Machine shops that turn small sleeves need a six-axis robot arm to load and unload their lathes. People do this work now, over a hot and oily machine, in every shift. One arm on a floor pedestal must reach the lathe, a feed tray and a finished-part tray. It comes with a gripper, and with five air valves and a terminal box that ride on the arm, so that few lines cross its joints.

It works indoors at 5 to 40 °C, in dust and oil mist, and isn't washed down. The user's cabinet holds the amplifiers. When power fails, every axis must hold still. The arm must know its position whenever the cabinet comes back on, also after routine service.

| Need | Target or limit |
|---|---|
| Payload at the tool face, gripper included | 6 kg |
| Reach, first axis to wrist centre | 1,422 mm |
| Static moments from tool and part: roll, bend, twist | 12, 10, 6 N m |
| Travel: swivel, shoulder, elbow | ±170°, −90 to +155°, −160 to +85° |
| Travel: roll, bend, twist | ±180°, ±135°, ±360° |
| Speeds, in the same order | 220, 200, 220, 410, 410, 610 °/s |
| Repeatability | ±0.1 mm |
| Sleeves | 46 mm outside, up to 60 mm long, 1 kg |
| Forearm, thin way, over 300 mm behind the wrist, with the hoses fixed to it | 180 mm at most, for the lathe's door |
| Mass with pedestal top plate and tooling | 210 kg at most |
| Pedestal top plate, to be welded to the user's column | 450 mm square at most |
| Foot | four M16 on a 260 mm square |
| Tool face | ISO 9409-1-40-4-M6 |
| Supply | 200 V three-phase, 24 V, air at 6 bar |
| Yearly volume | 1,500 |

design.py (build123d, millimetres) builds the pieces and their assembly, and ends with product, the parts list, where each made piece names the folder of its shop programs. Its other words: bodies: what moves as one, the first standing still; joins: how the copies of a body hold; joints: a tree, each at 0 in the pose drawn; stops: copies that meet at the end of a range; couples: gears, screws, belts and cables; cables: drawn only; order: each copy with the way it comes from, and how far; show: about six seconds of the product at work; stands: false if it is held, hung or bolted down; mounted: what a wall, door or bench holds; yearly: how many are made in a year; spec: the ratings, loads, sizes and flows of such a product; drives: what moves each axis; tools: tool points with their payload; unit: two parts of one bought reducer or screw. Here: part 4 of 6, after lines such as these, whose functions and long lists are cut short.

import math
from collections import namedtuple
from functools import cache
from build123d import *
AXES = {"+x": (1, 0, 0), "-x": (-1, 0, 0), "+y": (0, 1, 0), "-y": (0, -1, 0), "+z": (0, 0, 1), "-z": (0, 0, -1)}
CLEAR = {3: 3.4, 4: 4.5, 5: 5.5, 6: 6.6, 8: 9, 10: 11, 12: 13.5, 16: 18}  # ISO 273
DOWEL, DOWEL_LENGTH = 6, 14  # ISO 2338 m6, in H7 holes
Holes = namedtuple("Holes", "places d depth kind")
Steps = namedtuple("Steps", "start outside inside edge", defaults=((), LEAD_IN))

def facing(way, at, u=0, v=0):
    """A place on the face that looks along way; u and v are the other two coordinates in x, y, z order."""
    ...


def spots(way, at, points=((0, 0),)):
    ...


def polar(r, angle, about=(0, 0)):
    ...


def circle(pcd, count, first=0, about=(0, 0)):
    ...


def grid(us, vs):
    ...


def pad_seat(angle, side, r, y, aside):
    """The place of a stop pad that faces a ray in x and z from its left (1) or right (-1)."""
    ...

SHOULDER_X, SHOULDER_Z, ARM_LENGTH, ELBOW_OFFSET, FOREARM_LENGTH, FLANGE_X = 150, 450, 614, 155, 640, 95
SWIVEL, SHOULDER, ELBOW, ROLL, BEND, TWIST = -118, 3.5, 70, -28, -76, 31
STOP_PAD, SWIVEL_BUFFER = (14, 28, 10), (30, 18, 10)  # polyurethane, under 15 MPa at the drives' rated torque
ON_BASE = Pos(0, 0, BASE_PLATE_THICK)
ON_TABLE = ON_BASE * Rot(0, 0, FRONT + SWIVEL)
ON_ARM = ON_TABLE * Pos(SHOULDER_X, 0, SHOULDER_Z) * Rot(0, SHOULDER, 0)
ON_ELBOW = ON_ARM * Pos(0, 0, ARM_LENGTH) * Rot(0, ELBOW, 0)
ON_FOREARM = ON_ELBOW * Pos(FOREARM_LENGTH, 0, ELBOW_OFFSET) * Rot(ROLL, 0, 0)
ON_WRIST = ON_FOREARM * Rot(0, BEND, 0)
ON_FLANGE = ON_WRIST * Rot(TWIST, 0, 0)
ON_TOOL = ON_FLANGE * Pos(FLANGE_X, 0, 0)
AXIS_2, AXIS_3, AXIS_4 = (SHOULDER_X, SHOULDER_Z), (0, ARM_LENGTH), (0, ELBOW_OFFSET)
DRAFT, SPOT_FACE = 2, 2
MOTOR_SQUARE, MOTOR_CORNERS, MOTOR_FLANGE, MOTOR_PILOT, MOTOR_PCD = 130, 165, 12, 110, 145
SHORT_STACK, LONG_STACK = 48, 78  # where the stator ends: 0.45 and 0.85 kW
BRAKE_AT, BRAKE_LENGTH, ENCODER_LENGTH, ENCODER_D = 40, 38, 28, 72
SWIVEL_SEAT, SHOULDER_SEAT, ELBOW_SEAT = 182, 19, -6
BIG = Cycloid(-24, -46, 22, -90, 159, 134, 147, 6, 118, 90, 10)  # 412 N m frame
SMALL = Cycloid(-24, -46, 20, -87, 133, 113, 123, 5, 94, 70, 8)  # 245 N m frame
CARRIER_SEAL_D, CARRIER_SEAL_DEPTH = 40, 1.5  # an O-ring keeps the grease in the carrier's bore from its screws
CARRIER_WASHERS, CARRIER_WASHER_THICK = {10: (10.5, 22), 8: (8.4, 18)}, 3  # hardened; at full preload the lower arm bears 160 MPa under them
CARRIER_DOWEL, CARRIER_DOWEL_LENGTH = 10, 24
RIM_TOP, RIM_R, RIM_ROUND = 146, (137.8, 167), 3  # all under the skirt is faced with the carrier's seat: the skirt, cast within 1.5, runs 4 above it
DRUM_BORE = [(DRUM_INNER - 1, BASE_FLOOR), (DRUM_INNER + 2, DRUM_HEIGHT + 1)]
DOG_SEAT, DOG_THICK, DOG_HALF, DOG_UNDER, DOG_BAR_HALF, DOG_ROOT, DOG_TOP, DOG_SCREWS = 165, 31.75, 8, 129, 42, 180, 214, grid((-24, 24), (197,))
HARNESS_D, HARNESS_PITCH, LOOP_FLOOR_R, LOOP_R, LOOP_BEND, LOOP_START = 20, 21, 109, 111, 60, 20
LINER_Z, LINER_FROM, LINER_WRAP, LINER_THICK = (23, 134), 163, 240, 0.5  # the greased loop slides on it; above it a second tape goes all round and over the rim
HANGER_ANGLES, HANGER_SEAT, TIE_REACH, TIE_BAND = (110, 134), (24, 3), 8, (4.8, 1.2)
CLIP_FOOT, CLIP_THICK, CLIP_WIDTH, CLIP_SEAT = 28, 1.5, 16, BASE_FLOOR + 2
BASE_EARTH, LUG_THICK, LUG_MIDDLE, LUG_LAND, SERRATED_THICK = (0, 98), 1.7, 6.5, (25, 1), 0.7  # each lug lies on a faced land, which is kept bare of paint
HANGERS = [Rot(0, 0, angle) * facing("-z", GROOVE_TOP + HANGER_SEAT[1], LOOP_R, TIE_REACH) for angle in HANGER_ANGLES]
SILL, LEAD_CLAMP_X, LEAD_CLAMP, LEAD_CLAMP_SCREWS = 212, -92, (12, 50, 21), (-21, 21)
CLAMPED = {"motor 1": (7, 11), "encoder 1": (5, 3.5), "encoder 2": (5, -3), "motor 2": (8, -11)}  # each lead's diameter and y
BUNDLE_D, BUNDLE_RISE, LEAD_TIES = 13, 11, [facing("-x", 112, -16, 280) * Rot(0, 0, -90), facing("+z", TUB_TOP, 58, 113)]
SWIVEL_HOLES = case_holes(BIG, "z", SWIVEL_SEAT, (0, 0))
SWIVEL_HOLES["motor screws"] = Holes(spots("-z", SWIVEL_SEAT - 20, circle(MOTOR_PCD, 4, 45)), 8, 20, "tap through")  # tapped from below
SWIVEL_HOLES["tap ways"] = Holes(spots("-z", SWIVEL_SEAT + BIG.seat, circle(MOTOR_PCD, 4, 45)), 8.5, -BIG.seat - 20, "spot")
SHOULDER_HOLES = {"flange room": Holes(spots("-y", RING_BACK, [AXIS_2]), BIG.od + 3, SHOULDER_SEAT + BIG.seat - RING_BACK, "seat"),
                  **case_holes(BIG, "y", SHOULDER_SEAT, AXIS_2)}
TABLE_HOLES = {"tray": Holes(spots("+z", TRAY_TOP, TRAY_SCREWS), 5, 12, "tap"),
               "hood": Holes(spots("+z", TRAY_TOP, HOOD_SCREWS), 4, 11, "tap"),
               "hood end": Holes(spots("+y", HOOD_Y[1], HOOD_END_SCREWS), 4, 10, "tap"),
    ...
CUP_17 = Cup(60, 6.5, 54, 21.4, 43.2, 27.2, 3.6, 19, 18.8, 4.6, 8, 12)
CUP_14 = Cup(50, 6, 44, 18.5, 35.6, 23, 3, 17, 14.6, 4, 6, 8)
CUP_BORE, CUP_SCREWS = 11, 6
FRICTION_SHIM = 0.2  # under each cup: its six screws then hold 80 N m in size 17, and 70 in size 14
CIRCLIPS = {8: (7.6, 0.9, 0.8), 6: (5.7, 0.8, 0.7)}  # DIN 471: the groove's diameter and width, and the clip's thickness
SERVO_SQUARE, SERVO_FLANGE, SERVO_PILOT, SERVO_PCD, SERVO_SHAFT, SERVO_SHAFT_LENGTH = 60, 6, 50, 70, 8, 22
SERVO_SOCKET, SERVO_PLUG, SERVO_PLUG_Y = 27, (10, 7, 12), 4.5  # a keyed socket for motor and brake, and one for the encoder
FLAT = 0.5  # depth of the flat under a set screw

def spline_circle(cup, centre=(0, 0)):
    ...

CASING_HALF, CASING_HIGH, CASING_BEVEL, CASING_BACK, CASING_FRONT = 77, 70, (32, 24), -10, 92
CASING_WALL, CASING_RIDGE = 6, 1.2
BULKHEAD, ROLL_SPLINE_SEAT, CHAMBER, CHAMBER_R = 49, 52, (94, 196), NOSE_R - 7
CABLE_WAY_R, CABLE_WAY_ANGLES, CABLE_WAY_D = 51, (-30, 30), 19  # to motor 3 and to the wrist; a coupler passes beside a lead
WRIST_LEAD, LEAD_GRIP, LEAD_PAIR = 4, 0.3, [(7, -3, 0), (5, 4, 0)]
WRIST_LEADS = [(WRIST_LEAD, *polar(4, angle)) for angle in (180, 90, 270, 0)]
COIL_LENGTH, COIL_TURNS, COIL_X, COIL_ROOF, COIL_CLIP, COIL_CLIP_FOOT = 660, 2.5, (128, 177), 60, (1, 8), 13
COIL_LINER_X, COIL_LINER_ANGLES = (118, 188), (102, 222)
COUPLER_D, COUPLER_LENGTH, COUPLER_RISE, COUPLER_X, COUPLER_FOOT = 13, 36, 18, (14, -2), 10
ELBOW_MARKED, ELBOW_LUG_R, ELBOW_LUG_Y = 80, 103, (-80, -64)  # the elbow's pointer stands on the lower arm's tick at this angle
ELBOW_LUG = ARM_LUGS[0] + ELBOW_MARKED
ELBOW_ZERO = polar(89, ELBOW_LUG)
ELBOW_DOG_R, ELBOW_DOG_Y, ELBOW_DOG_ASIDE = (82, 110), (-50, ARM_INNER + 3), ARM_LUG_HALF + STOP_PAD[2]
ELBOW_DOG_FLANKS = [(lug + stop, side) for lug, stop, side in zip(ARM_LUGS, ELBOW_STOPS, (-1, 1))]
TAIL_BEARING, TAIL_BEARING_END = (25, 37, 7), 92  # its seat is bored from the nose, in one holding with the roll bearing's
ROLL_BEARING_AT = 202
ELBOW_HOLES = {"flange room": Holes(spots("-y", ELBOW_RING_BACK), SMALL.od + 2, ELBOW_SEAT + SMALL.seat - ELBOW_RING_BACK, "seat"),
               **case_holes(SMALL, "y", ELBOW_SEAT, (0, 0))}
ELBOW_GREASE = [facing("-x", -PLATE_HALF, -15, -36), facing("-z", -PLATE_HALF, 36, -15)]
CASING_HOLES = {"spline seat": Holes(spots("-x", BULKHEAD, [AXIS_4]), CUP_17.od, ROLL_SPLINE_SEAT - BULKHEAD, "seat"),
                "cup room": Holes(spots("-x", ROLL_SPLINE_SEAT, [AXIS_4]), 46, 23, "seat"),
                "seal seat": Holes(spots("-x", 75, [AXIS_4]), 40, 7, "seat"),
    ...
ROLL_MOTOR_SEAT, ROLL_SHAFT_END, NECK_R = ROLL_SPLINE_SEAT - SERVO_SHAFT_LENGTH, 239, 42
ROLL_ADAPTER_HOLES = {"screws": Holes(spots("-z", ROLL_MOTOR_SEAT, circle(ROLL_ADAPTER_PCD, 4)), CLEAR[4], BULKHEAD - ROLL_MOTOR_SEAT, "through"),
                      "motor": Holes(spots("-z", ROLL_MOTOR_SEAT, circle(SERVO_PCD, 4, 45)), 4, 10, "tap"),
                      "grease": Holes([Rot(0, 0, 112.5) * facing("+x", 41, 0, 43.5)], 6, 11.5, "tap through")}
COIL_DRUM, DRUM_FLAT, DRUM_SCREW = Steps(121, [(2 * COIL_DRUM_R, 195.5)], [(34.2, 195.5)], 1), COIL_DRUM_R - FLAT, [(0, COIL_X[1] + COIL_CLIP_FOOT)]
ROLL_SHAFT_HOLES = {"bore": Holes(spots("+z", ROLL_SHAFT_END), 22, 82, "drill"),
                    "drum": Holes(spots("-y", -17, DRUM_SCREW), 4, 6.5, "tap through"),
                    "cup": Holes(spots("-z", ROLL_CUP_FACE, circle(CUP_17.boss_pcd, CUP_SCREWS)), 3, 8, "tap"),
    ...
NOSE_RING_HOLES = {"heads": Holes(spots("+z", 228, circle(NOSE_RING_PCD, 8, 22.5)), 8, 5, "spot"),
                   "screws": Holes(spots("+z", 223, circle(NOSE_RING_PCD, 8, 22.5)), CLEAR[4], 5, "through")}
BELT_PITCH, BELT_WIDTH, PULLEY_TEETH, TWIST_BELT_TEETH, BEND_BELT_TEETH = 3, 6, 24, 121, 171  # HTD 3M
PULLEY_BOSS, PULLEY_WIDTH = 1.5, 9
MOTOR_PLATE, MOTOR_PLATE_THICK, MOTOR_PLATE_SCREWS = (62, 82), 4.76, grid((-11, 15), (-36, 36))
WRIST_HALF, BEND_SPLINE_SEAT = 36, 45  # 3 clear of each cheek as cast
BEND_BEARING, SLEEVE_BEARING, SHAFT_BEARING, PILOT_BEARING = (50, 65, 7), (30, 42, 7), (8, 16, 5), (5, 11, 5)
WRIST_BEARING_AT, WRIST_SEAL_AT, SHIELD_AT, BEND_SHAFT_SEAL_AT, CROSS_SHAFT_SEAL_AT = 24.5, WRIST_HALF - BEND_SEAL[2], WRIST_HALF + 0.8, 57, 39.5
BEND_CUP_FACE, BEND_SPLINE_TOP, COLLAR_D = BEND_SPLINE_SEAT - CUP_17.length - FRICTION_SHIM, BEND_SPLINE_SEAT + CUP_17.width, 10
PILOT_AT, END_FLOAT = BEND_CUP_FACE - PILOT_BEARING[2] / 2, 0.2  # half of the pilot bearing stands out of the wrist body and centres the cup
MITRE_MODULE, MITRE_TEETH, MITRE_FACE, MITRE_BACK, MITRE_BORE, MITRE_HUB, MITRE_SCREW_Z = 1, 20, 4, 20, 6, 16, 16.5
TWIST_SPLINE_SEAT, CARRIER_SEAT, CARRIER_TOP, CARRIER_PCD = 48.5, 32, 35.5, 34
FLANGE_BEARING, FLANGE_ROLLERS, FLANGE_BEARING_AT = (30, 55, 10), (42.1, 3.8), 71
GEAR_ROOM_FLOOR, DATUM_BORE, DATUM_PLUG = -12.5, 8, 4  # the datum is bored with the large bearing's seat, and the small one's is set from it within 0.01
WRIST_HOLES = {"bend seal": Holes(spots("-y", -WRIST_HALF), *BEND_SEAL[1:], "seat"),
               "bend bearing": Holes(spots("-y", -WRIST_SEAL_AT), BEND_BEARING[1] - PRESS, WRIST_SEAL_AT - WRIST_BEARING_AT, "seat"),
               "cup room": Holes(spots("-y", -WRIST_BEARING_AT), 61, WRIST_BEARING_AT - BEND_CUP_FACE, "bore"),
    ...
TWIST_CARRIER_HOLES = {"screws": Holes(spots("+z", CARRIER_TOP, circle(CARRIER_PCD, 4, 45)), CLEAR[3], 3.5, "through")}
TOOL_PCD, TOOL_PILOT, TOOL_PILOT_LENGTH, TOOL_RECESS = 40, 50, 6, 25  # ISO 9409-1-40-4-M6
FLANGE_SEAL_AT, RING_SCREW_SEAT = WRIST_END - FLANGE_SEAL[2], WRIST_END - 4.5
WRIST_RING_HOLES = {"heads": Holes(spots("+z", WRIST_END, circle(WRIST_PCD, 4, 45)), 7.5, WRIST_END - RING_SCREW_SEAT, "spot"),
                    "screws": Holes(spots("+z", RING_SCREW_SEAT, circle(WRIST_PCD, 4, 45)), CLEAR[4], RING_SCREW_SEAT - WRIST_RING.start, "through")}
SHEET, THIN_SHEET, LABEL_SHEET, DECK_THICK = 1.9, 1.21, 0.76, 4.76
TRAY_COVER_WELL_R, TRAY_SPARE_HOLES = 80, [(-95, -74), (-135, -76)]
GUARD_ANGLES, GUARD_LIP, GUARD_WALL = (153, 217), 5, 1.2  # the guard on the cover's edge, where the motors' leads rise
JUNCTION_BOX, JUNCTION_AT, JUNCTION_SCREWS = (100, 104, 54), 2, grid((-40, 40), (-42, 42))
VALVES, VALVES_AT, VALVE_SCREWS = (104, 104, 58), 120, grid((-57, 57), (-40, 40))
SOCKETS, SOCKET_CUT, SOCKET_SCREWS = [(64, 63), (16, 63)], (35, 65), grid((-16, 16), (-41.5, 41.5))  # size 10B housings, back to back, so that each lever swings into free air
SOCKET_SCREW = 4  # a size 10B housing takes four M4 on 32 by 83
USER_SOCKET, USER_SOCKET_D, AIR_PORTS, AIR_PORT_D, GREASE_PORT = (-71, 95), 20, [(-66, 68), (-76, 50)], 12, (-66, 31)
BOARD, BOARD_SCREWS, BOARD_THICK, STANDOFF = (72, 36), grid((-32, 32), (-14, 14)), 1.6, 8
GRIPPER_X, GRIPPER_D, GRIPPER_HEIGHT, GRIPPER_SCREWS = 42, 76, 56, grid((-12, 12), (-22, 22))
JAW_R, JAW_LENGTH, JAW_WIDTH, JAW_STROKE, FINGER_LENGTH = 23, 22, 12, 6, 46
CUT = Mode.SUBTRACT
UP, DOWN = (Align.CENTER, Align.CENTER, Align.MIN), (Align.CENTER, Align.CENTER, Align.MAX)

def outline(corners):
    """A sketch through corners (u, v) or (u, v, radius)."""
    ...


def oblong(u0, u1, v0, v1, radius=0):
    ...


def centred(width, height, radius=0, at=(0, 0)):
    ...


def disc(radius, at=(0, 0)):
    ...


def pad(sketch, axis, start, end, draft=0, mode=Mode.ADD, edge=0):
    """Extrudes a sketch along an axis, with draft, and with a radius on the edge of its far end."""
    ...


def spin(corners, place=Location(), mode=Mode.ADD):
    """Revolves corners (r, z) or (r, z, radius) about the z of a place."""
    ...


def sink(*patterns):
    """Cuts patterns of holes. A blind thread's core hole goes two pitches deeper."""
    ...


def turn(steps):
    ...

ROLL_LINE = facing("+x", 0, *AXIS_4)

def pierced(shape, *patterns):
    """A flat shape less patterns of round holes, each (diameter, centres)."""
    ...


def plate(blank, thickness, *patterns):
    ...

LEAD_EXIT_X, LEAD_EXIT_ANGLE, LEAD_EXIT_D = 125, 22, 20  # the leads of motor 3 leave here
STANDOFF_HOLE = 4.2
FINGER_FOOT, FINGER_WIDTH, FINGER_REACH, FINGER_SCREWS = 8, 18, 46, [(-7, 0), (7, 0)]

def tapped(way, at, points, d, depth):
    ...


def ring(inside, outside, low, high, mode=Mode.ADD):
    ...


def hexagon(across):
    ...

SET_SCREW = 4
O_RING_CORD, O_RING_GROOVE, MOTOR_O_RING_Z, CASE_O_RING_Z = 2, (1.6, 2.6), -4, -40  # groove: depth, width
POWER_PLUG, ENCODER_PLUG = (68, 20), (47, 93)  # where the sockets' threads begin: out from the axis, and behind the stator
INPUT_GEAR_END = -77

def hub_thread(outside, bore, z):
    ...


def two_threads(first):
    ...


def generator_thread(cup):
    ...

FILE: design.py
def lip_seal(d, big, width):
    wall = min(1.2, (big - d) / 6)
    with BuildPart() as seal:
        spin([(big / 2, 0), (big / 2, width), (d / 2 + 0.8, width), (d / 2, 0.3 * width), (d / 2 + wall, 0.2 * width), (d / 2 + wall + 0.7, width - wall), (big / 2 - wall, width - wall), (big / 2 - wall, 0)])
    return seal.part


PULLEY_R = PULLEY_TEETH * BELT_PITCH / (2 * math.pi)
BELT_LAND, BELT_BACK, BELT_TOOTH = 0.38, 0.8, 1.1
PULLEY_MIDDLE = PULLEY_BOSS + PULLEY_WIDTH / 2
PULLEY_THREAD = two_threads(hub_thread(2 * PULLEY_R, SERVO_SHAFT, PULLEY_MIDDLE))


def make_pulley():
    r, top = PULLEY_R - BELT_LAND, PULLEY_BOSS + PULLEY_WIDTH
    with BuildSketch() as teeth:
        Circle(r)
        with PolarLocations(0, PULLEY_TEETH):
            add(outline([(r + 0.1, -1.1), (r + 0.1, 1.1), (r - 1.25, 0.7), (r - 1.25, -0.7)]), mode=CUT)
    with BuildPart() as pulley:
        pad(teeth.sketch, "z", PULLEY_BOSS, top)
        pad(disc(COLLAR_D / 2), "z", 0, PULLEY_BOSS)
        for z in (PULLEY_BOSS, top - 1):
            pad(disc(13), "z", z, z + 1)
        Hole(SERVO_SHAFT / 2 + 0.01)
        sink(PULLEY_THREAD)
    return pulley.part


def timing_belt(teeth):
    """Round a pulley at the origin and its twin on -x."""
    run, half_turn = (teeth - PULLEY_TEETH) * BELT_PITCH / 2, math.pi * PULLEY_R

    def point(s, r):
        lap, s = divmod(s % (teeth * BELT_PITCH), run + half_turn)
        x, y = (-s, r) if s < run else polar(r, 90 + math.degrees((s - run) / PULLEY_R), (-run, 0))
        return (-run - x, -y) if lap else (x, y)

    land, back = PULLEY_R - BELT_LAND, PULLEY_R + BELT_BACK
    tooth = [(-0.9, land), (-0.5, land - BELT_TOOTH), (0.5, land - BELT_TOOTH), (0.9, land)]
    inside = Wire.make_polygon([point(k * BELT_PITCH + s, r) for k in range(teeth) for s, r in tooth])
    with BuildPart() as belt:
        extrude(Face(oblong(-run - back, back, -back, back, back).outer_wire(), [inside]), BELT_WIDTH / 2, both=True)
    return belt.part


MITRE_THREAD = hub_thread(MITRE_HUB, MITRE_BORE, MITRE_SCREW_Z)


def make_mitre_gear():
    """Its pitch cone's apex is the origin."""
    cone, m, pressure = MITRE_MODULE * MITRE_TEETH / math.sqrt(2), MITRE_MODULE, math.radians(20)

    def at(share, height, across=0):  # along the pitch cone, above it, and round it
        return Vector((cone + height) / math.sqrt(2), across, (cone - height) / math.sqrt(2)) * share

    def flank(height):
        angle = math.acos(min(1, cone * math.cos(pressure) / (cone + height)))
        half = (math.pi * m / 4 + 0.04) / cone + math.tan(angle) - angle - math.tan(pressure) + pressure
        return (cone + height) * math.cos(half) - cone, (cone + height) * math.sin(half)

    side, toe = [flank(h * m) for h in (-1.3, -0.7, 0, 0.6, 1.2)], 1 - MITRE_FACE / cone
    gap = Solid.make_loft([Wire.make_polygon([at(share, h, w) for h, w in side] + [at(share, h, -w) for h, w in side[::-1]]) for share in (0.6, 1.1)], ruled=True)
    rim = [(p.X, p.Z) for p in (at(toe, -2 * m), at(toe, m), at(1, m), at(1, -2 * m))]
    with BuildPart() as gear:
        spin([(MITRE_BORE / 2, rim[0][1]), *rim, (MITRE_HUB / 2, 12), (MITRE_HUB / 2, MITRE_BACK), (MITRE_BORE / 2 + 0.3, MITRE_BACK), (MITRE_BORE / 2, MITRE_BACK - 0.3)])
        add([Rot(0, 0, 360 * k / MITRE_TEETH) * gap for k in range(MITRE_TEETH)], mode=CUT)
        sink(MITRE_THREAD)
    return gear.part


def make_grease_nipple():
    with BuildPart() as nipple:
        spin([(0, -5.5), (3, -5.5), (3, 3), (2.2, 5), (3.2, 7.5, 1.5), (2, 10), (0, 10)])
        pad(hexagon(7), "z", 0, 3)
    return nipple.part


def make_screw_plug():
    with BuildPart() as plug:
        spin([(0, -10), (6, -10), (6, 0), (9.5, 0), (9.5, 6, 1), (0, 6)])
        pad(centred(20, 2), "z", 4, 6, mode=CUT)
    return plug.part


def make_datum_plug():
    r = DATUM_BORE / 2 + 0.04
    with BuildPart() as plug:
        spin([(0, 0), (r, 0, 1.2), (r, DATUM_PLUG), (r - 0.8, DATUM_PLUG), (r - 0.8, 0.8, 0.4), (0, 0.8)])
    return plug.part


def buffer(width, length, thickness):
    with BuildPart() as block:
        pad(centred(width, length, 2), "z", 0, thickness, edge=1)
    return block.part


def drum_wall(z):
    (r0, z0), (r1, z1) = DRUM_BORE
    return r0 + (r1 - r0) * (z - z0) / (z1 - z0)


def make_loop_liner():
    wall = [(drum_wall(z), z) for z in LINER_Z]
    with BuildPart() as liner:
        revolve(Rot(0, 0, LINER_FROM) * (Plane.XZ * outline(wall + [(r - LINER_THICK, z) for r, z in wall[::-1]])), Axis.Z, LINER_WRAP)
    return liner.part


def make_rim_liner():
    t, low, knee, edge = LINER_THICK, LINER_Z[1] + LINER_THICK, RIM_TOP - RIM_ROUND, RIM_R[0] + RIM_ROUND + 2
    with BuildPart() as liner:
        spin([(drum_wall(low), low), (drum_wall(knee - 1), knee - 1), (RIM_R[0], knee), (RIM_R[0], RIM_TOP, RIM_ROUND), (edge, RIM_TOP),
              (edge, RIM_TOP + t), (RIM_R[0] - t, RIM_TOP + t, RIM_ROUND + t), (drum_wall(low) - t, low)])
    return liner.part


def grommet(hole, bore, wall):
    with BuildPart() as piece:
        spin([(bore / 2, -wall - 2), (hole / 2 + 1, -wall - 2), (hole / 2 + 1, -wall), (hole / 2 + 0.1, -wall), (hole / 2 + 0.1, 0), (hole / 2 + 3, 0), (hole / 2 + 3, 3, 2), (bore / 2, 3, 1)])
    return piece.part


def make_lead_grommet():
    r, wall, nose, squeeze = LEAD_EXIT_D / 2, 2.2, 7, 0.8
    with BuildPart() as piece:
        spin([(0, -wall - 3), (r - 0.5, -wall - 3), (r + 1.5, -wall - 1), (r + 1.5, -wall), (r + squeeze, -wall), (r + squeeze, 0), (r + 3, 0), (r + 3, 3, 2), (r - 1, 3), (r - 1.5, nose, 1), (0, nose)])
        for d, u, v in LEAD_PAIR:
            pad(disc((d - LEAD_GRIP) / 2, (u, v)), "z", -wall - 3, nose, mode=CUT)
    return piece.part


def flat_ring(inside, outside, thickness):
    return plate(pierced(disc(outside / 2), (inside, [(0, 0)])), thickness)


def make_carrier_o_ring():
    with BuildPart() as seal:
        Torus((CARRIER_SEAL_D - O_RING_CORD) / 2, O_RING_CORD / 2)
    return seal.part


def cup_shim(cup):
    return plate(pierced(disc(cup.boss_pcd / 2 + 3), (CUP_BORE + 0.2, [(0, 0)]), (CLEAR[3], circle(cup.boss_pcd, CUP_SCREWS))), FRICTION_SHIM)


END_WASHER, BUSH_LENGTH, TIE_OFFSET, TIE_RISE, MOUNT_THICK = 1, 12, 12, 7, 2


def make_end_washer():
    return flat_ring(3.2, 12, END_WASHER)


def cable_bush(hole, leads):
    return plate(pierced(disc(hole / 2 + 0.2), *[(d - LEAD_GRIP, [(u, v)]) for d, u, v in leads]), BUSH_LENGTH)


def tie_mount(width, height, rise):
    """A screwed mount, and its tie round a bundle that runs along y."""
    t, span = TIE_BAND[1], (TIE_REACH - TIE_BAND[0] / 2, TIE_REACH + TIE_BAND[0] / 2)
    with BuildPart() as tie:
        pad(pierced(oblong(-6, 6, -6, TIE_REACH + 4, 2), (CLEAR[4], [(0, 0)])), "z", 0, MOUNT_THICK)
        pad(oblong(-4, 4, MOUNT_THICK, rise), "y", *span)
        pad(centred(width + 2 * t, height + 2 * t, height / 2 + t, (0, rise)), "y", *span)
        pad(centred(width, height, height / 2, (0, rise)), "y", *span, mode=CUT)
    return tie.part


def make_cable_tie():
    width, t = TIE_BAND
    with BuildPart() as tie:
        ring(BUNDLE_D, BUNDLE_D + 2 * t, -width / 2, width / 2)
        pad(centred(6, width + 2, 1), "y", BUNDLE_D / 2 + 0.3, BUNDLE_D / 2 + 5)
    return tie.part


def make_lead_clamp():
    width, length, height = LEAD_CLAMP
    with BuildPart() as clamp:
        pad(pierced(centred(width, length, 3), (CLEAR[4], grid((0,), LEAD_CLAMP_SCREWS))), "z", 0, height)
        for d, y in CLAMPED.values():
            pad(disc((d - LEAD_GRIP) / 2, (y, height / 2)), "x", -width / 2, width / 2, mode=CUT)
    return clamp.part


def make_edge_guard():
    r, t = TRAY_COVER_WELL_R, GUARD_WALL
    section = outline([(r - t, -t, 1.5), (r + GUARD_LIP, -t), (r + GUARD_LIP, 0.1), (r, 0), (r, SHEET), (r + GUARD_LIP, SHEET - 0.1), (r + GUARD_LIP, SHEET + t), (r - t, SHEET + t, 1.5)])
    with BuildPart() as guard:
        revolve(Rot(0, 0, GUARD_ANGLES[0]) * (Plane.XZ * section), Axis.Z, GUARD_ANGLES[1] - GUARD_ANGLES[0])
    return guard.part


def make_coil_liner():
    first, last = COIL_LINER_ANGLES
    with BuildPart() as liner:
        revolve(Rot(0, 0, first) * (Plane.XZ * oblong(CHAMBER_R - LINER_THICK, CHAMBER_R, *COIL_LINER_X)), Axis.Z, last - first)
    return liner.part


def circlip(d):
    groove, width, thickness = CIRCLIPS[d]
    eyes = [polar(groove / 2 + 1.5, side * 25) for side in (1, -1)]
    with BuildSketch() as clip:
        Circle(groove / 2 + 1.3)
        with Locations(*eyes):
            Circle(1.4)
        add(oblong(0, d, -0.5, 0.5), mode=CUT)
    return plate(pierced(clip.sketch, (groove, [(0, 0)]), (1.2, eyes)), thickness)


def strap(span, d, t, width, screw, *feet):
    """A clip over a row of cables of diameter d, which run along y; feet: the x of each screw."""
    with BuildPart() as clip:
        for x in feet:
            pad(pierced(oblong(*sorted((0, x + math.copysign(screw, x))), -width / 2, width / 2, width / 4), (CLEAR[screw], [(x, 0)])), "z", 0, t)
        for grow, mode in ((t, Mode.ADD), (0, CUT)):
            w, h, r = span / 2 + grow, d + grow, d / 2 + grow
            pad(outline([(-w, 0), (w, 0), (w, h, r), (-w, h, r)]), "y", -width / 2, width / 2, mode=mode)
    return clip.part


def make_harness_clip():
    return strap(HARNESS_PITCH + HARNESS_D, HARNESS_D, CLIP_THICK, CLIP_WIDTH, 6, -CLIP_FOOT)


def make_harness_saddle():
    return strap(HARNESS_PITCH + HARNESS_D, HARNESS_D, CLIP_THICK, CLIP_WIDTH, 6, -CLIP_FOOT, CLIP_FOOT)


def make_coil_clip():
    return strap(len(WRIST_LEADS) * WRIST_LEAD, WRIST_LEAD - LEAD_GRIP / 2, *COIL_CLIP, 4, -COIL_CLIP_FOOT)


def make_earth_lug():
    with BuildPart() as lug:
        add(flat_ring(6.4, 10, LUG_THICK))
        pad(oblong(4, 10.5, -2.5, 2.5), "z", 0, LUG_THICK)
        pad(pierced(disc(2.75, (0, 2.9)), (3.8, [(0, 2.9)])), "x", 10, 18)
    return lug.part


def make_tube_tie():
    """An adhesive mount, and its tie round two tubes that run along x."""
    with BuildPart() as tie:
        pad(centred(13, 13, 1), "z", 0, 3)
        pad(oblong(0, TIE_OFFSET, 2.5, 3.5), "x", -1.8, 1.8)
        pad(centred(16, 9, 4.5, (TIE_OFFSET, TIE_RISE)), "x", -1.8, 1.8)
        pad(centred(14, 7, 3.5, (TIE_OFFSET, TIE_RISE)), "x", -1.8, 1.8, mode=CUT)
    return tie.part


def make_harness_socket():
    with BuildPart() as socket:
        pad(pierced(centred(43, 93, 4), (CLEAR[SOCKET_SCREW], SOCKET_SCREWS)), "z", 0, 4)
        pad(centred(43, 73, 6), "z", 4, 28)
        pad(centred(SOCKET_CUT[0] - 1, SOCKET_CUT[1] - 1, 3), "z", 0, -14)
        pad(centred(*SOCKET_CUT, 3), "z", 28, 14, mode=CUT)
        with Locations(*spots("+z", 14, grid((-12.5, -7.5, -2.5, 2.5, 7.5, 12.5), range(-21, 22, 7)))):
            Cylinder(0.8, 9, align=UP)
        pad(outline([(21.5, 10), (25, 10), (25, 36, 3), (18, 38), (18, 35), (21.5, 33)]), "y", -28, 28)  # locking lever
    return socket.part


def make_user_socket():
    with BuildPart() as socket:
        pad(pierced(centred(29, 29, 3), (CLEAR[3], circle(30, 4, 45))), "z", 0, 4)
        spin([(0, -12), (USER_SOCKET_D / 2 - 0.3, -12), (USER_SOCKET_D / 2 - 0.3, 0), (11, 0), (11, 17), (9, 17), (9, 9), (0, 9)])
    return socket.part


def make_air_bulkhead():
    with BuildPart() as fitting:
        spin([(3, -16), (AIR_PORT_D / 2, -16), (AIR_PORT_D / 2, 10), (5, 10), (5, 13), (3, 13)])
        pad(pierced(hexagon(15), (6, [(0, 0)])), "z", 0, 5)
    return fitting.part


def make_grease_bulkhead():
    with BuildPart() as fitting:
        spin([(0, -2), (3, -2), (3, -16), (AIR_PORT_D / 2, -16), (AIR_PORT_D / 2, 5), (3, 5), (2.2, 9), (3.2, 11.5, 1.5), (2, 14), (0, 14)])
        pad(hexagon(15), "z", 0, 5)
    return fitting.part


def make_tube_fitting():
    with BuildPart() as fitting:
        spin([(1.5, -6), (3, -6), (3, 0), (5, 0), (5, 16), (3, 16), (3, 4), (1.5, 4)])
        pad(pierced(hexagon(11), (8, [(0, 0)])), "z", 0, 6)
    return fitting.part


def make_bulkhead_nut():
    return plate(pierced(hexagon(15), (AIR_PORT_D, [(0, 0)])), 4)


def make_standoff():
    with BuildPart() as standoff:
        ring(3, STANDOFF_HOLE, 0, STANDOFF)
    return standoff.part


SPACER = 18


def make_board_spacer():
    with BuildPart() as spacer:
        pad(hexagon(5.5), "z", 0, SPACER)
        Cylinder(1.5, 6, align=DOWN)
        sink(tapped("+z", SPACER, [(0, 0)], 3, 8))
    return spacer.part


def make_battery_pack():
    with BuildPart() as pack:
        pad(pierced(centred(*BOARD, 3), (CLEAR[3], BOARD_SCREWS)), "z", 0, 2)
        pad(outline([(-16, 2), (16, 2), (16, 18, 7.5), (-16, 18, 7.5)]), "x", -27, 27)
    return pack.part


def make_junction_box():
    length, width, height = JUNCTION_BOX
    with BuildPart() as box:
        pad(centred(length, width, 8), "z", 0, height - 14)
        pad(centred(length + 2, width + 2, 9), "z", height - 14, height, DRAFT, edge=5)
        pad(centred(length - 6, width - 34, 4), "z", 4, height - 3, mode=CUT)
        for way, at, places in (("+y", width / 2, (-24, 24)), ("-y", -width / 2, (-24, 24)), ("-x", -length / 2, (0,))):
            for place in spots(way, at, grid(places, (20,))):  # knock-outs
                spin([(11, -1), (13, -1), (13, 1), (11, 1)], place, CUT)
        sink(Holes(spots("+z", height, JUNCTION_SCREWS), 9, height - 6, "spot"), Holes(spots("+z", 6, JUNCTION_SCREWS), CLEAR[4], 6, "through"),
             Holes(spots("-y", -width / 2, grid((-24, 24), (20,))), 9, 20, "through"))
    return box.part


def make_valve_terminal():
    length, width, height = VALVES
    with BuildPart() as valves:
        pad(pierced(centred(length + 20, width, 3), (CLEAR[4], VALVE_SCREWS)), "z", 0, 6)
        pad(centred(length, width, 2), "z", 6, 26)
        pad(oblong(-length / 2, -22, -width / 2, width / 2, 2), "z", 26, height, edge=1.5)
        for k in range(5):
            pad(centred(10, width - 6, 1, (-14 + 11 * k, 0)), "z", 26, height - 4)
            pad(centred(9, 22, 1, (-14 + 11 * k, width / 2 - 16)), "z", height - 4, height + 5)
        pad(oblong(38, length / 2, -width / 2, width / 2, 2), "z", 26, 38)
        sink(Holes(spots("+y", width / 2, grid(range(-14, 31, 11), (15,))), 5, 8, "drill"), Holes(spots("-y", -width / 2, grid((-14, -3, 8, 30), (15,))), 6, 8, "drill"))
    return valves.part


GRIPPER_THREADS, JAW_THREADS = tapped("+z", 0, GRIPPER_SCREWS, 5, 12), tapped("-z", 0, FINGER_SCREWS, 3, 9)
JAW_ANGLES, JAW_PROUD, SENSOR_GROOVES = (70, 190, 310), 2, (86, 126, 206, 246)


def jaw_section(gap):
    w = JAW_WIDTH / 2 + gap
    return outline([(-w, 0), (w, 0), (w, 6 - gap), (w + 3, 6 - gap), (w + 3, 12 + gap), (-w - 3, 12 + gap), (-w - 3, 6 - gap), (-w, 6 - gap)])


def make_gripper_body():
    reach = (JAW_LENGTH + JAW_STROKE) / 2
    with BuildPart() as guide:
        pad(oblong(20, GRIPPER_D / 2 + 6, -15, 15, 4), "z", 22 - GRIPPER_HEIGHT, -GRIPPER_HEIGHT)
    with BuildPart() as slot:
        pad(jaw_section(0.04), "x", JAW_R - reach, JAW_R + reach)
    with BuildPart() as body:
        turn(Steps(-GRIPPER_HEIGHT, [(GRIPPER_D + 4, 20 - GRIPPER_HEIGHT), (GRIPPER_D, 0)], edge=1))
        add([Rot(0, 0, angle) * guide.part for angle in JAW_ANGLES])
        add([Rot(0, 0, angle) * Pos(0, 0, -GRIPPER_HEIGHT - JAW_PROUD) * slot.part for angle in JAW_ANGLES], mode=CUT)
        for angle in SENSOR_GROOVES:
            pad(Rot(0, 0, angle) * centred(10, 4, 1.9, (GRIPPER_D / 2, 0)), "z", 0, 23 - GRIPPER_HEIGHT, mode=CUT)
        sink(GRIPPER_THREADS, Holes(spots("+x", GRIPPER_D / 2, grid((0,), (-10, -18, -26))), 6, 6, "drill"))
    return body.part


def make_gripper_jaw():
    with BuildPart() as jaw:
        pad(jaw_section(0), "x", -JAW_LENGTH / 2, JAW_LENGTH / 2)
        sink(JAW_THREADS)
    return jaw.part


# ---------------------------------------------------------------- where each copy sits, in the order of assembly
# Cap screws are of class 12.9. They, the set screws and the ring nut are fitted with threadlocker; the faces of covers and of the wrist's
# grease chambers, and the grease plugs, with liquid sealant. Each reducer is filled from one side, with the plug on its other side out.

FRAMES = {"base": ON_BASE, "turntable": ON_TABLE, "lower arm": ON_ARM, "elbow": ON_ELBOW, "forearm": ON_FOREARM, "wrist": ON_WRIST, "flange": ON_TOOL}
PLACES, BODIES, JOINS = {}, {"base": []}, []
OVER = Rot(180, 0, 0)


def along(place, way=(0, 0, 1)):
    return list((place * Pos(*way)).position - place.position)


def fit(piece, body, *places):
    """Books copies of a piece on a body, and gives their names."""
    before = len(PLACES.setdefault(piece, []))
    PLACES[piece] += places
    names = [f"{piece}-{before + k + 1}" for k in range(len(places))]
    BODIES.setdefault(body, []).extend(names)
    return names


def step(names, place, way=(0, 0, 1), travel=60):
    return {"put": names, "from": along(place, way), "travel": travel}


def put(piece, body, place, way=(0, 0, 1), travel=60, join=None):
    names = fit(piece, body, place)
    if join:
        JOINS.append([names[0], *join])
    return [step(names, place, way, travel)]

def group(name, steps, place, way=(0, 0, 1), travel=100):
    return [{"group": name, "steps": [{"put": steps[0]["put"]} if "put" in steps[0] else steps[0], *steps[1:]]}, step(["@" + name], place, way, travel)]


def screws(d, length, body, frame, places, grip=0, travel=0):
    """Cap screws at the mouths of holes, or grip above them."""
    places = [frame * p * Pos(0, 0, grip) for p in places]
    names = fit(f"Screw M{d}x{length}", body, *places)
    ways = {tuple(round(v, 4) for v in along(p)): p for p in places}
    return [step([n for n, p in zip(names, places) if tuple(round(v, 4) for v in along(p)) == way], first, travel=travel or length + 2) for way, first in ways.items()]


def set_screw(body, frame, hole, shaft):
    """The first bears on the shaft's flat; a second, a quarter turn on, bears on the round."""
    return [s for k, place in enumerate(hole.places)
            for s in put("Set screw", body, frame * Rot(0, 0, 90 * k) * facing("+x", shaft / 2 - FLAT * (k == 0) + SET_SCREW, 0, place.position.Z), travel=10)]


def bearing(name, place, inner, outer, way=(0, 0, 1), travel=40):
    """inner, outer: the body of each ring, and the copy that it is pressed to unless it slides on."""
    rings = fit(name + " inner ring", inner[0], place) + fit(name + " outer ring", outer[0], place)
    JOINS.extend([ring_name, seat[1], "press"] for ring_name, seat in zip(rings, (inner, outer)) if seat[1:])
    return [step(rings, place, way, travel)]


BACK = (0, 0, -1)
SWIVEL_DRIVE = ON_TABLE * facing("+z", SWIVEL_SEAT) * Rot(0, 0, 90)
SHOULDER_DRIVE = ON_TABLE * facing("+y", SHOULDER_SEAT, *AXIS_2) * Rot(0, 0, 180)
ELBOW_DRIVE = ON_ELBOW * facing("+y", ELBOW_SEAT) * Rot(0, 0, 90)
# each main motor's power and encoder plug, turned the way that its lead comes
MOTOR_PLUGS = {axis: [seat * facing("+x", x, 0, stack + z) * Rot(0, 0, angle) for (x, z), angle in zip((POWER_PLUG, ENCODER_PLUG), angles)]
               for axis, seat, stack, angles in (("swivel", SWIVEL_DRIVE, SHORT_STACK, (-90, 90)), ("shoulder", SHOULDER_DRIVE, LONG_STACK, (15, 80)), ("elbow", ELBOW_DRIVE, SHORT_STACK, (30, 100)))}


def reducer(axis, size, gear, seat, housing, carrier_seat, link, holes):
    unit = [{"put": fit(size + " reducer case", housing, seat) + fit(size + " reducer carrier", link, carrier_seat)},
            *put(size + " reducer O-ring", housing, seat * Pos(0, 0, CASE_O_RING_Z), travel=25)]
    return group(axis + " reducer", unit, seat, BACK) + screws(gear.screw, 35 if gear is BIG else 30, housing, FRAMES[housing], holes["case screws"].places, gear.flange)


def main_motor(axis, kind, stack, size, seat, housing):
    rotor, brake = axis + " rotor", seat * Pos(0, 0, stack + BRAKE_AT)
    unit = [{"put": fit(kind + " motor frame", housing, seat) + fit(kind + " motor stator", housing, seat) + fit(kind + " motor rotor", rotor, seat)
             + fit(kind + " motor brake", housing, brake) + fit(kind + " motor encoder", housing, brake * Pos(0, 0, BRAKE_LENGTH))},
            *put("Motor O-ring", housing, seat * Pos(0, 0, MOTOR_O_RING_Z), BACK, 35),
            *put("Motor key", rotor, seat, (1, 0, 0), 10),
            *put(size + " reducer input gear", rotor, seat, BACK, 30),
            *screws(6, 60, rotor, seat, spots("-z", INPUT_GEAR_END)),
            *[s for piece, place in zip(("Power plug", "Encoder plug"), MOTOR_PLUGS[axis]) for s in put(piece, housing, place, travel=15)]]
    steps = group(axis + " motor", unit, seat)
    if axis == "swivel":  # it passes behind the shoulder ring
        steps[1] = {"put": steps[1]["put"], "path": [along(ON_TABLE, move) for move in ((0, 0, 48), (-4, 0, 10), (-5, 0, 0), (0, 0, 420))]}
    return steps + screws(8, 25, housing, seat, spots("+z", MOTOR_FLANGE, circle(MOTOR_PCD, 4, 45)), travel=400)


def servo(body, rotor, seat, phase=0):
    return [{"put": [n for part in ("stator", "brake", "encoder") for n in fit("Wrist motor " + part, body, seat)] + fit("Wrist motor rotor", rotor, seat * Rot(0, 0, phase))}]


def servo_plugs(body, seat):
    socket = f"Wrist motor encoder-{len(PLACES['Wrist motor encoder'])}"
    return [s for side, kind in ((1, "power"), (-1, "encoder")) for s in put(f"Wrist {kind} plug", body, seat * Pos(0, side * SERVO_PLUG_Y), (-1, 0, 0), 8, (socket, "press"))]


def cup_screws(cup, body, seat):
    boss = seat * Pos(0, 0, cup.boss_high - cup.length)
    return put(("Large" if cup is CUP_17 else "Small") + " cup washer", body, boss, travel=100) + screws(3, 12, body, boss, spots("+z", SHEET, circle(cup.boss_pcd, CUP_SCREWS)))


def friction_shim(cup, body, seat):
    return put("Friction shim" if cup is CUP_17 else "Small friction shim", body, seat * Pos(0, 0, -cup.length - FRICTION_SHIM), travel=100)


def carrier_seat(casting, body, holes):
    """The O-ring and the dowel that wait for a reducer's carrier."""
    return [*put("Carrier O-ring", body, FRAMES[body] * holes["seal seat"].places[0] * Pos(0, 0, -CARRIER_SEAL_DEPTH / 2)),
            *put("Carrier dowel", body, FRAMES[body] * holes["dowel"].places[0] * Pos(0, 0, -CARRIER_DOWEL_LENGTH / 2), join=(casting, "press"))]


def arm_screws(gear, holes):
    d, places = gear.carrier_screw, holes["carrier screws"].places
    washers = fit(f"Hardened washer M{d}", "lower arm", *[ON_ARM * p for p in places])
    return [step(washers, ON_ARM * places[0], travel=90), *screws(d, 35, "lower arm", ON_ARM, places, CARRIER_WASHER_THICK)]


def earth_lug(body, place):
    land = place * Pos(0, 0, -LUG_LAND[1]) * Rot(0, 0, 90)
    return put("Serrated washer", body, FRAMES[body] * land, travel=140) + screwed("Earth lug", body, land * Pos(0, 0, SERRATED_THICK), LUG_THICK, 0)


def mitre_gear(body, frame):
    return [*put("Mitre shim", body, frame * Pos(0, 0, MITRE_BACK), BACK, 20), *put("Mitre gear", body, frame, BACK, 20), *set_screw(body, frame, MITRE_THREAD, MITRE_BORE)]


def screwed(piece, body, place, grip, *feet):
    """A clip or lug with an M6 screw at each x."""
    return put(piece, body, FRAMES[body] * place, travel=140) + screws(6, 12, body, FRAMES[body] * place, spots("+z", grip, grid(feet, (0,))))


def tied_on(piece, place):
    """A tie's mount, screwed to the turntable."""
    return put(piece, "turntable", ON_TABLE * place, travel=30) + screws(4, 8, "turntable", ON_TABLE, [place], MOUNT_THICK)


def spline_screws(cup, body, seat):
    return screws(3, 12, body, seat, spots("+z", cup.width, spline_circle(cup)))


def belt_drive(axis, side, x, face, pulley_at, holes):
    """A wrist motor across the forearm on its slotted plate, with pulley and belt."""
    sign, rotor = AXES[side][1], axis + " rotor"
    deck = ON_FOREARM * facing(side, sign * face, x, 0)
    seat, half_tooth = deck * OVER, 180 / PULLEY_TEETH
    pulley = ON_FOREARM * facing(side, sign * pulley_at, x, 0) * Rot(0, 0, -half_tooth)
    unit = [*servo("forearm", rotor, seat, half_tooth), *servo_plugs("forearm", seat), *put("Motor plate", "forearm", deck, travel=30),
            *screws(4, 10, "forearm", seat, spots("+z", SERVO_FLANGE, circle(SERVO_PCD, 4, 45))),
            *put("Pulley", rotor, pulley, travel=20), *set_screw(rotor, pulley, PULLEY_THREAD, SERVO_SHAFT)]
    return [*group(axis + " motor", unit, deck, travel=110), *screws(4, 12, "forearm", ON_FOREARM, holes.places, MOTOR_PLATE_THICK),
            *put(axis.capitalize() + " belt", "forearm", ON_FOREARM * facing(side, sign * (pulley_at + PULLEY_MIDDLE)), travel=20)]


def zero_mark(piece, body, holes, place):
    return put(piece, body, FRAMES[body] * place, travel=35 if "pointer" in piece else 10) + screws(3, 8, body, FRAMES[body], holes.places, SHEET)


def fittings(piece, body, holes):
    return [s for p in holes.places for s in put(piece, body, FRAMES[body] * p, travel=14)]


TURNTABLE_STEPS = [
    *put("Turntable", "turntable", ON_TABLE),
    *put("Swivel dog", "turntable", ON_TABLE * facing("+x", DOG_SEAT)), *screws(12, 50, "turntable", ON_TABLE, TABLE_HOLES["dog"].places, DOG_THICK),
    *reducer("swivel", "Large", BIG, SWIVEL_DRIVE, "turntable", ON_BASE * facing("+z", SWIVEL_SEAT), "base", SWIVEL_HOLES),
    *[s for place in HANGERS for s in tied_on("Harness hanger", place)], *[s for place in LEAD_TIES for s in tied_on("Lead tie", place)],
    *reducer("shoulder", "Large", BIG, SHOULDER_DRIVE, "turntable", ON_ARM * facing("+y", SHOULDER_SEAT), "lower arm", SHOULDER_HOLES)]

ROLL_SHAFT_AT = ON_FOREARM * facing("+x", -FOREARM_LENGTH)
ROLL_FIXED = ON_ELBOW * ROLL_LINE
ROLL_SET, ROLL_CUP = ON_ELBOW * facing("-x", ROLL_SPLINE_SEAT, *AXIS_4), ON_FOREARM * facing("-x", ROLL_SPLINE_SEAT - FOREARM_LENGTH)
ROLL_MOTOR = ON_ELBOW * facing("-x", ROLL_MOTOR_SEAT, *AXIS_4)
ELBOW_PADS = [ON_ELBOW * pad_seat(*flank, sum(ELBOW_DOG_R) / 2, ELBOW_DOG_Y[1] + STOP_PAD[0] / 2, ELBOW_DOG_ASIDE) * Rot(0, 0, 90) for flank in ELBOW_DOG_FLANKS]
ROOF_LEAN = math.degrees(math.atan(CASING_RIDGE / (CASING_HALF - CASING_BEVEL[0] - 0.4 * CASING_WALL)))
# motor 3's couplers stand on the casing's floor, and the wrist's hang from its roof
COUPLERS = [[ON_ELBOW * Pos(x, *AXIS_4) * Rot(0, over, 0) * Pos(0, 0, CASING_WALL - CASING_HIGH - CASING_RIDGE) * Rot(ROOF_LEAN, 0, 0) for x in COUPLER_X] for over in (0, 180)]
LEAD_WAY, WRIST_WAY = [ROLL_FIXED * Rot(0, 0, angle) * Pos(CABLE_WAY_R, 0) * Rot(0, 0, clock) for angle, clock in zip(CABLE_WAY_ANGLES, (0, -90))]
ROOF_CLIP, DRUM_CLIP = ROLL_FIXED * facing("-y", COIL_ROOF, 0, COIL_X[0]) * Rot(0, 0, 90), ROLL_SHAFT_AT * facing("-y", -DRUM_FLAT, 0, COIL_X[1]) * Rot(0, 0, -90)
COIL_CLIP_SCREW = spots("+z", COIL_CLIP[0], [(-COIL_CLIP_FOOT, 0)])
ELBOW_STEPS = [
    *put("Elbow housing", "elbow", ON_ELBOW),
    *reducer("elbow", "Small", SMALL, ELBOW_DRIVE, "elbow", ON_ARM * facing("+y", ELBOW_SEAT, *AXIS_3), "lower arm", ELBOW_HOLES),
    *[s for piece, way in (("Lead bush", LEAD_WAY), ("Elbow cable bush", WRIST_WAY)) for s in put(piece, "elbow", way * Pos(0, 0, BULKHEAD + 2), BACK, 80, ("Elbow housing-1", "press"))],
    *put("Coil liner", "elbow", ROLL_FIXED, (1, -0.3, 0), 12, ("Elbow housing-1", "glue")),
    *put("Coil clip", "elbow", ROOF_CLIP, travel=140), *screws(4, 8, "elbow", ROOF_CLIP, COIL_CLIP_SCREW),
    *bearing("Tail bearing", ROLL_FIXED * Pos(0, 0, TAIL_BEARING_END - TAIL_BEARING[2]), ("forearm",), ("elbow", "Elbow housing-1"), travel=140),
    *put("Tail seal", "elbow", ROLL_FIXED * Pos(0, 0, 75), BACK, 100, ("Elbow housing-1", "press")),
    *group("roll shaft", [
        *put("Roll shaft", "forearm", ROLL_SHAFT_AT),
        *[s for piece, p in zip(("Dowel", "Diamond pin"), ROLL_SHAFT_HOLES["dowels"].places)
          for s in put(piece, "forearm", ROLL_SHAFT_AT * p * Pos(0, 0, -DOWEL_LENGTH / 2), join=("Roll shaft-1", "press"))],
        *group("nose ring", [*put("Nose ring", "elbow", ROLL_FIXED), *put("Nose seal", "elbow", ROLL_FIXED * Pos(0, 0, 220), join=("Nose ring-1", "press"))], ROLL_FIXED, BACK, 170),
        *bearing("Roll bearing", ROLL_FIXED * Pos(0, 0, ROLL_BEARING_AT), ("forearm", "Roll shaft-1"), ("elbow", "Elbow housing-1"), BACK, 160),
        *put("Roll clamp ring", "forearm", ROLL_SHAFT_AT, BACK, 150),
        *screws(3, 35, "forearm", ROLL_SHAFT_AT, ROLL_SHAFT_HOLES["clamp"].places),
        *put("Coil drum", "forearm", ROLL_SHAFT_AT, BACK, 140),
        # the wrist's leads hang out of the nose for this clip, and wind onto the drum as the shaft is turned and pushed home
        *put("Coil clip", "forearm", DRUM_CLIP), *screws(4, 20, "forearm", DRUM_CLIP, COIL_CLIP_SCREW)], ROLL_FIXED, travel=170),
    *screws(4, 12, "elbow", ROLL_FIXED, NOSE_RING_HOLES["screws"].places),
    *friction_shim(CUP_17, "forearm", ROLL_CUP), *put("Size 17 flexspline", "forearm", ROLL_CUP, travel=100), *cup_screws(CUP_17, "forearm", ROLL_CUP),
    *put("Size 17 circular spline", "elbow", ROLL_SET, travel=80), *spline_screws(CUP_17, "elbow", ROLL_SET),
    *group("roll motor", [
        *servo("elbow", "roll rotor", ROLL_MOTOR),
        *put("Size 17 wave generator", "roll rotor", ROLL_SET, BACK, 20), *set_screw("roll rotor", ROLL_SET, generator_thread(CUP_17), SERVO_SHAFT),
        *put("End washer", "roll rotor", ROLL_SET * OVER, travel=10), *screws(3, 6, "roll rotor", ROLL_SET, spots("-z", -END_WASHER)),
        *put("Roll motor adapter", "elbow", ROLL_FIXED, travel=30), *put("Grease plug", "elbow", ROLL_FIXED * ROLL_ADAPTER_HOLES["grease"].places[0], travel=14),
        *screws(4, 14, "elbow", ROLL_FIXED, ROLL_ADAPTER_HOLES["motor"].places, SERVO_FLANGE)], ROLL_MOTOR),
    *screws(4, 30, "elbow", ROLL_FIXED, ROLL_ADAPTER_HOLES["screws"].places), *servo_plugs("elbow", ROLL_MOTOR),
    *zero_mark("Elbow pointer", "elbow", CASING_HOLES["zero"], facing("+y", ELBOW_LUG_Y[1], *ELBOW_ZERO) * Rot(0, 0, -ELBOW_LUG)),
    *[s for place in ELBOW_PADS for s in put("Stop pad", "elbow", place, travel=12, join=("Elbow housing-1", "glue"))],
    *[s for p in CASING_HOLES["harness"].places for s in put("Harness grommet", "elbow", ON_ELBOW * p, travel=15, join=("Elbow housing-1", "press"))],
    *[s for pair, way in zip(COUPLERS, (-1, 1)) for piece, place in zip(("Power coupler", "Encoder coupler"), pair) for s in put(piece, "elbow", place, (way, 0, 0), 40, ("Elbow housing-1", "glue"))],
    *[s for piece, p in zip(("Grease nipple", "Grease plug"), ELBOW_GREASE) for s in put(piece, "elbow", ON_ELBOW * p, travel=14)],
    *fittings("Grease nipple", "elbow", CASING_HOLES["roll grease"])]

CROSS_PHASE = 4 * 360 / PULLEY_TEETH
WRIST_LINE, FLANGE_LINE = ON_WRIST * facing("+x", 0), ON_FLANGE * facing("+x", 0)
TWIST_INPUT = WRIST_LINE * Rot(0, 0, BEND - CROSS_PHASE + 2.5 * 360 / MITRE_TEETH)
TWIST_SET, TWIST_CUP, TWIST_GENERATOR = [line * Pos(0, 0, TWIST_SPLINE_SEAT) * OVER for line in (WRIST_LINE, FLANGE_LINE, TWIST_INPUT)]
BEND_SIDE, TWIST_SIDE = ON_FOREARM * facing("-y", 0), ON_FOREARM * facing("+y", 0)
BEND_SET, BEND_CUP, CROSS = BEND_SIDE * Pos(0, 0, BEND_SPLINE_SEAT), ON_WRIST * facing("-y", -BEND_SPLINE_SEAT), TWIST_SIDE * Rot(0, 0, CROSS_PHASE)
TWIST_SET_SCREWS = set_screw("twist input", TWIST_GENERATOR, generator_thread(CUP_14), CUP_14.bore)
WRIST_STEPS = [
    *put("Wrist body", "wrist", ON_WRIST),
    *put("Datum plug", "wrist", ON_WRIST * facing("+y", GEAR_ROOM_FLOOR - DATUM_PLUG), join=("Wrist body-1", "press")),
    *bearing("Pilot bearing", BEND_SIDE * Pos(0, 0, PILOT_AT), ("bend input",), ("wrist", "Wrist body-1")),
    *bearing("Bend bearing", BEND_SIDE * Pos(0, 0, WRIST_BEARING_AT), ("forearm",), ("wrist", "Wrist body-1")),
    *bearing("Sleeve bearing", TWIST_SIDE * Pos(0, 0, WRIST_BEARING_AT), ("forearm",), ("wrist", "Wrist body-1")),
    *[s for piece, side in (("Bend seal", BEND_SIDE), ("Sleeve seal", TWIST_SIDE)) for s in put(piece, "wrist", side * Pos(0, 0, WRIST_SEAL_AT), join=("Wrist body-1", "press"))],
    *group("twist input", [
        *put("Twist carrier", "wrist", WRIST_LINE),
        *bearing("Shaft bearing", WRIST_LINE * Pos(0, 0, 21), ("twist input",), ("wrist", "Twist carrier-1"), BACK),
        *bearing("Shaft bearing", WRIST_LINE * Pos(0, 0, CARRIER_TOP - SHAFT_BEARING[2]), ("twist input",), ("wrist", "Twist carrier-1")),
        *put("Twist shaft", "twist input", TWIST_INPUT, BACK),
        *mitre_gear("twist input", TWIST_INPUT)], WRIST_LINE),
    *screws(3, 10, "wrist", WRIST_LINE, TWIST_CARRIER_HOLES["screws"].places),
    *put("Twist spacer", "twist input", TWIST_INPUT),
    *group("twist generator", [*put("Size 14 wave generator", "twist input", TWIST_GENERATOR), TWIST_SET_SCREWS[1]], TWIST_GENERATOR, BACK, 25),
    TWIST_SET_SCREWS[0],  # both are tightened through the grease hole
    *put("Twist circlip", "twist input", TWIST_GENERATOR * OVER, travel=10, join=("Twist shaft-1", "snap")),
    *group("twist output", [
        *put("Tool flange", "flange", FLANGE_LINE),  # it takes its pin while it lies bare on the press' anvil
        *put("Diamond pin", "flange", FLANGE_LINE * Rot(0, 0, 90) * Pos(TOOL_PCD / 2, 0, FLANGE_X - DOWEL_LENGTH / 2), join=("Tool flange-1", "press")),
        *put("Wrist ring", "wrist", WRIST_LINE, BACK),
        *bearing("Flange bearing", FLANGE_LINE * Pos(0, 0, FLANGE_BEARING_AT), ("flange", "Tool flange-1"), ("wrist", "Wrist nose-1"), BACK),
        *put("Flange clamp ring", "flange", FLANGE_LINE, BACK), *put("Wrist nose", "wrist", WRIST_LINE, BACK),
        *friction_shim(CUP_14, "flange", TWIST_CUP), *put("Size 14 flexspline", "flange", TWIST_CUP), *cup_screws(CUP_14, "flange", TWIST_CUP),
        *put("Size 14 circular spline", "wrist", TWIST_SET), *spline_screws(CUP_14, "wrist", TWIST_SET)], WRIST_LINE),
    *put("Flange seal", "wrist", WRIST_LINE * Pos(0, 0, FLANGE_SEAL_AT), join=("Wrist ring-1", "press")),
    *screws(4, 50, "wrist", WRIST_LINE, WRIST_RING_HOLES["screws"].places),
    *fittings("Wrist grease plug", "wrist", WRIST_HOLES["grease"]), *fittings("Wrist grease plug", "wrist", WRIST_HOLES["grease plugs"])]
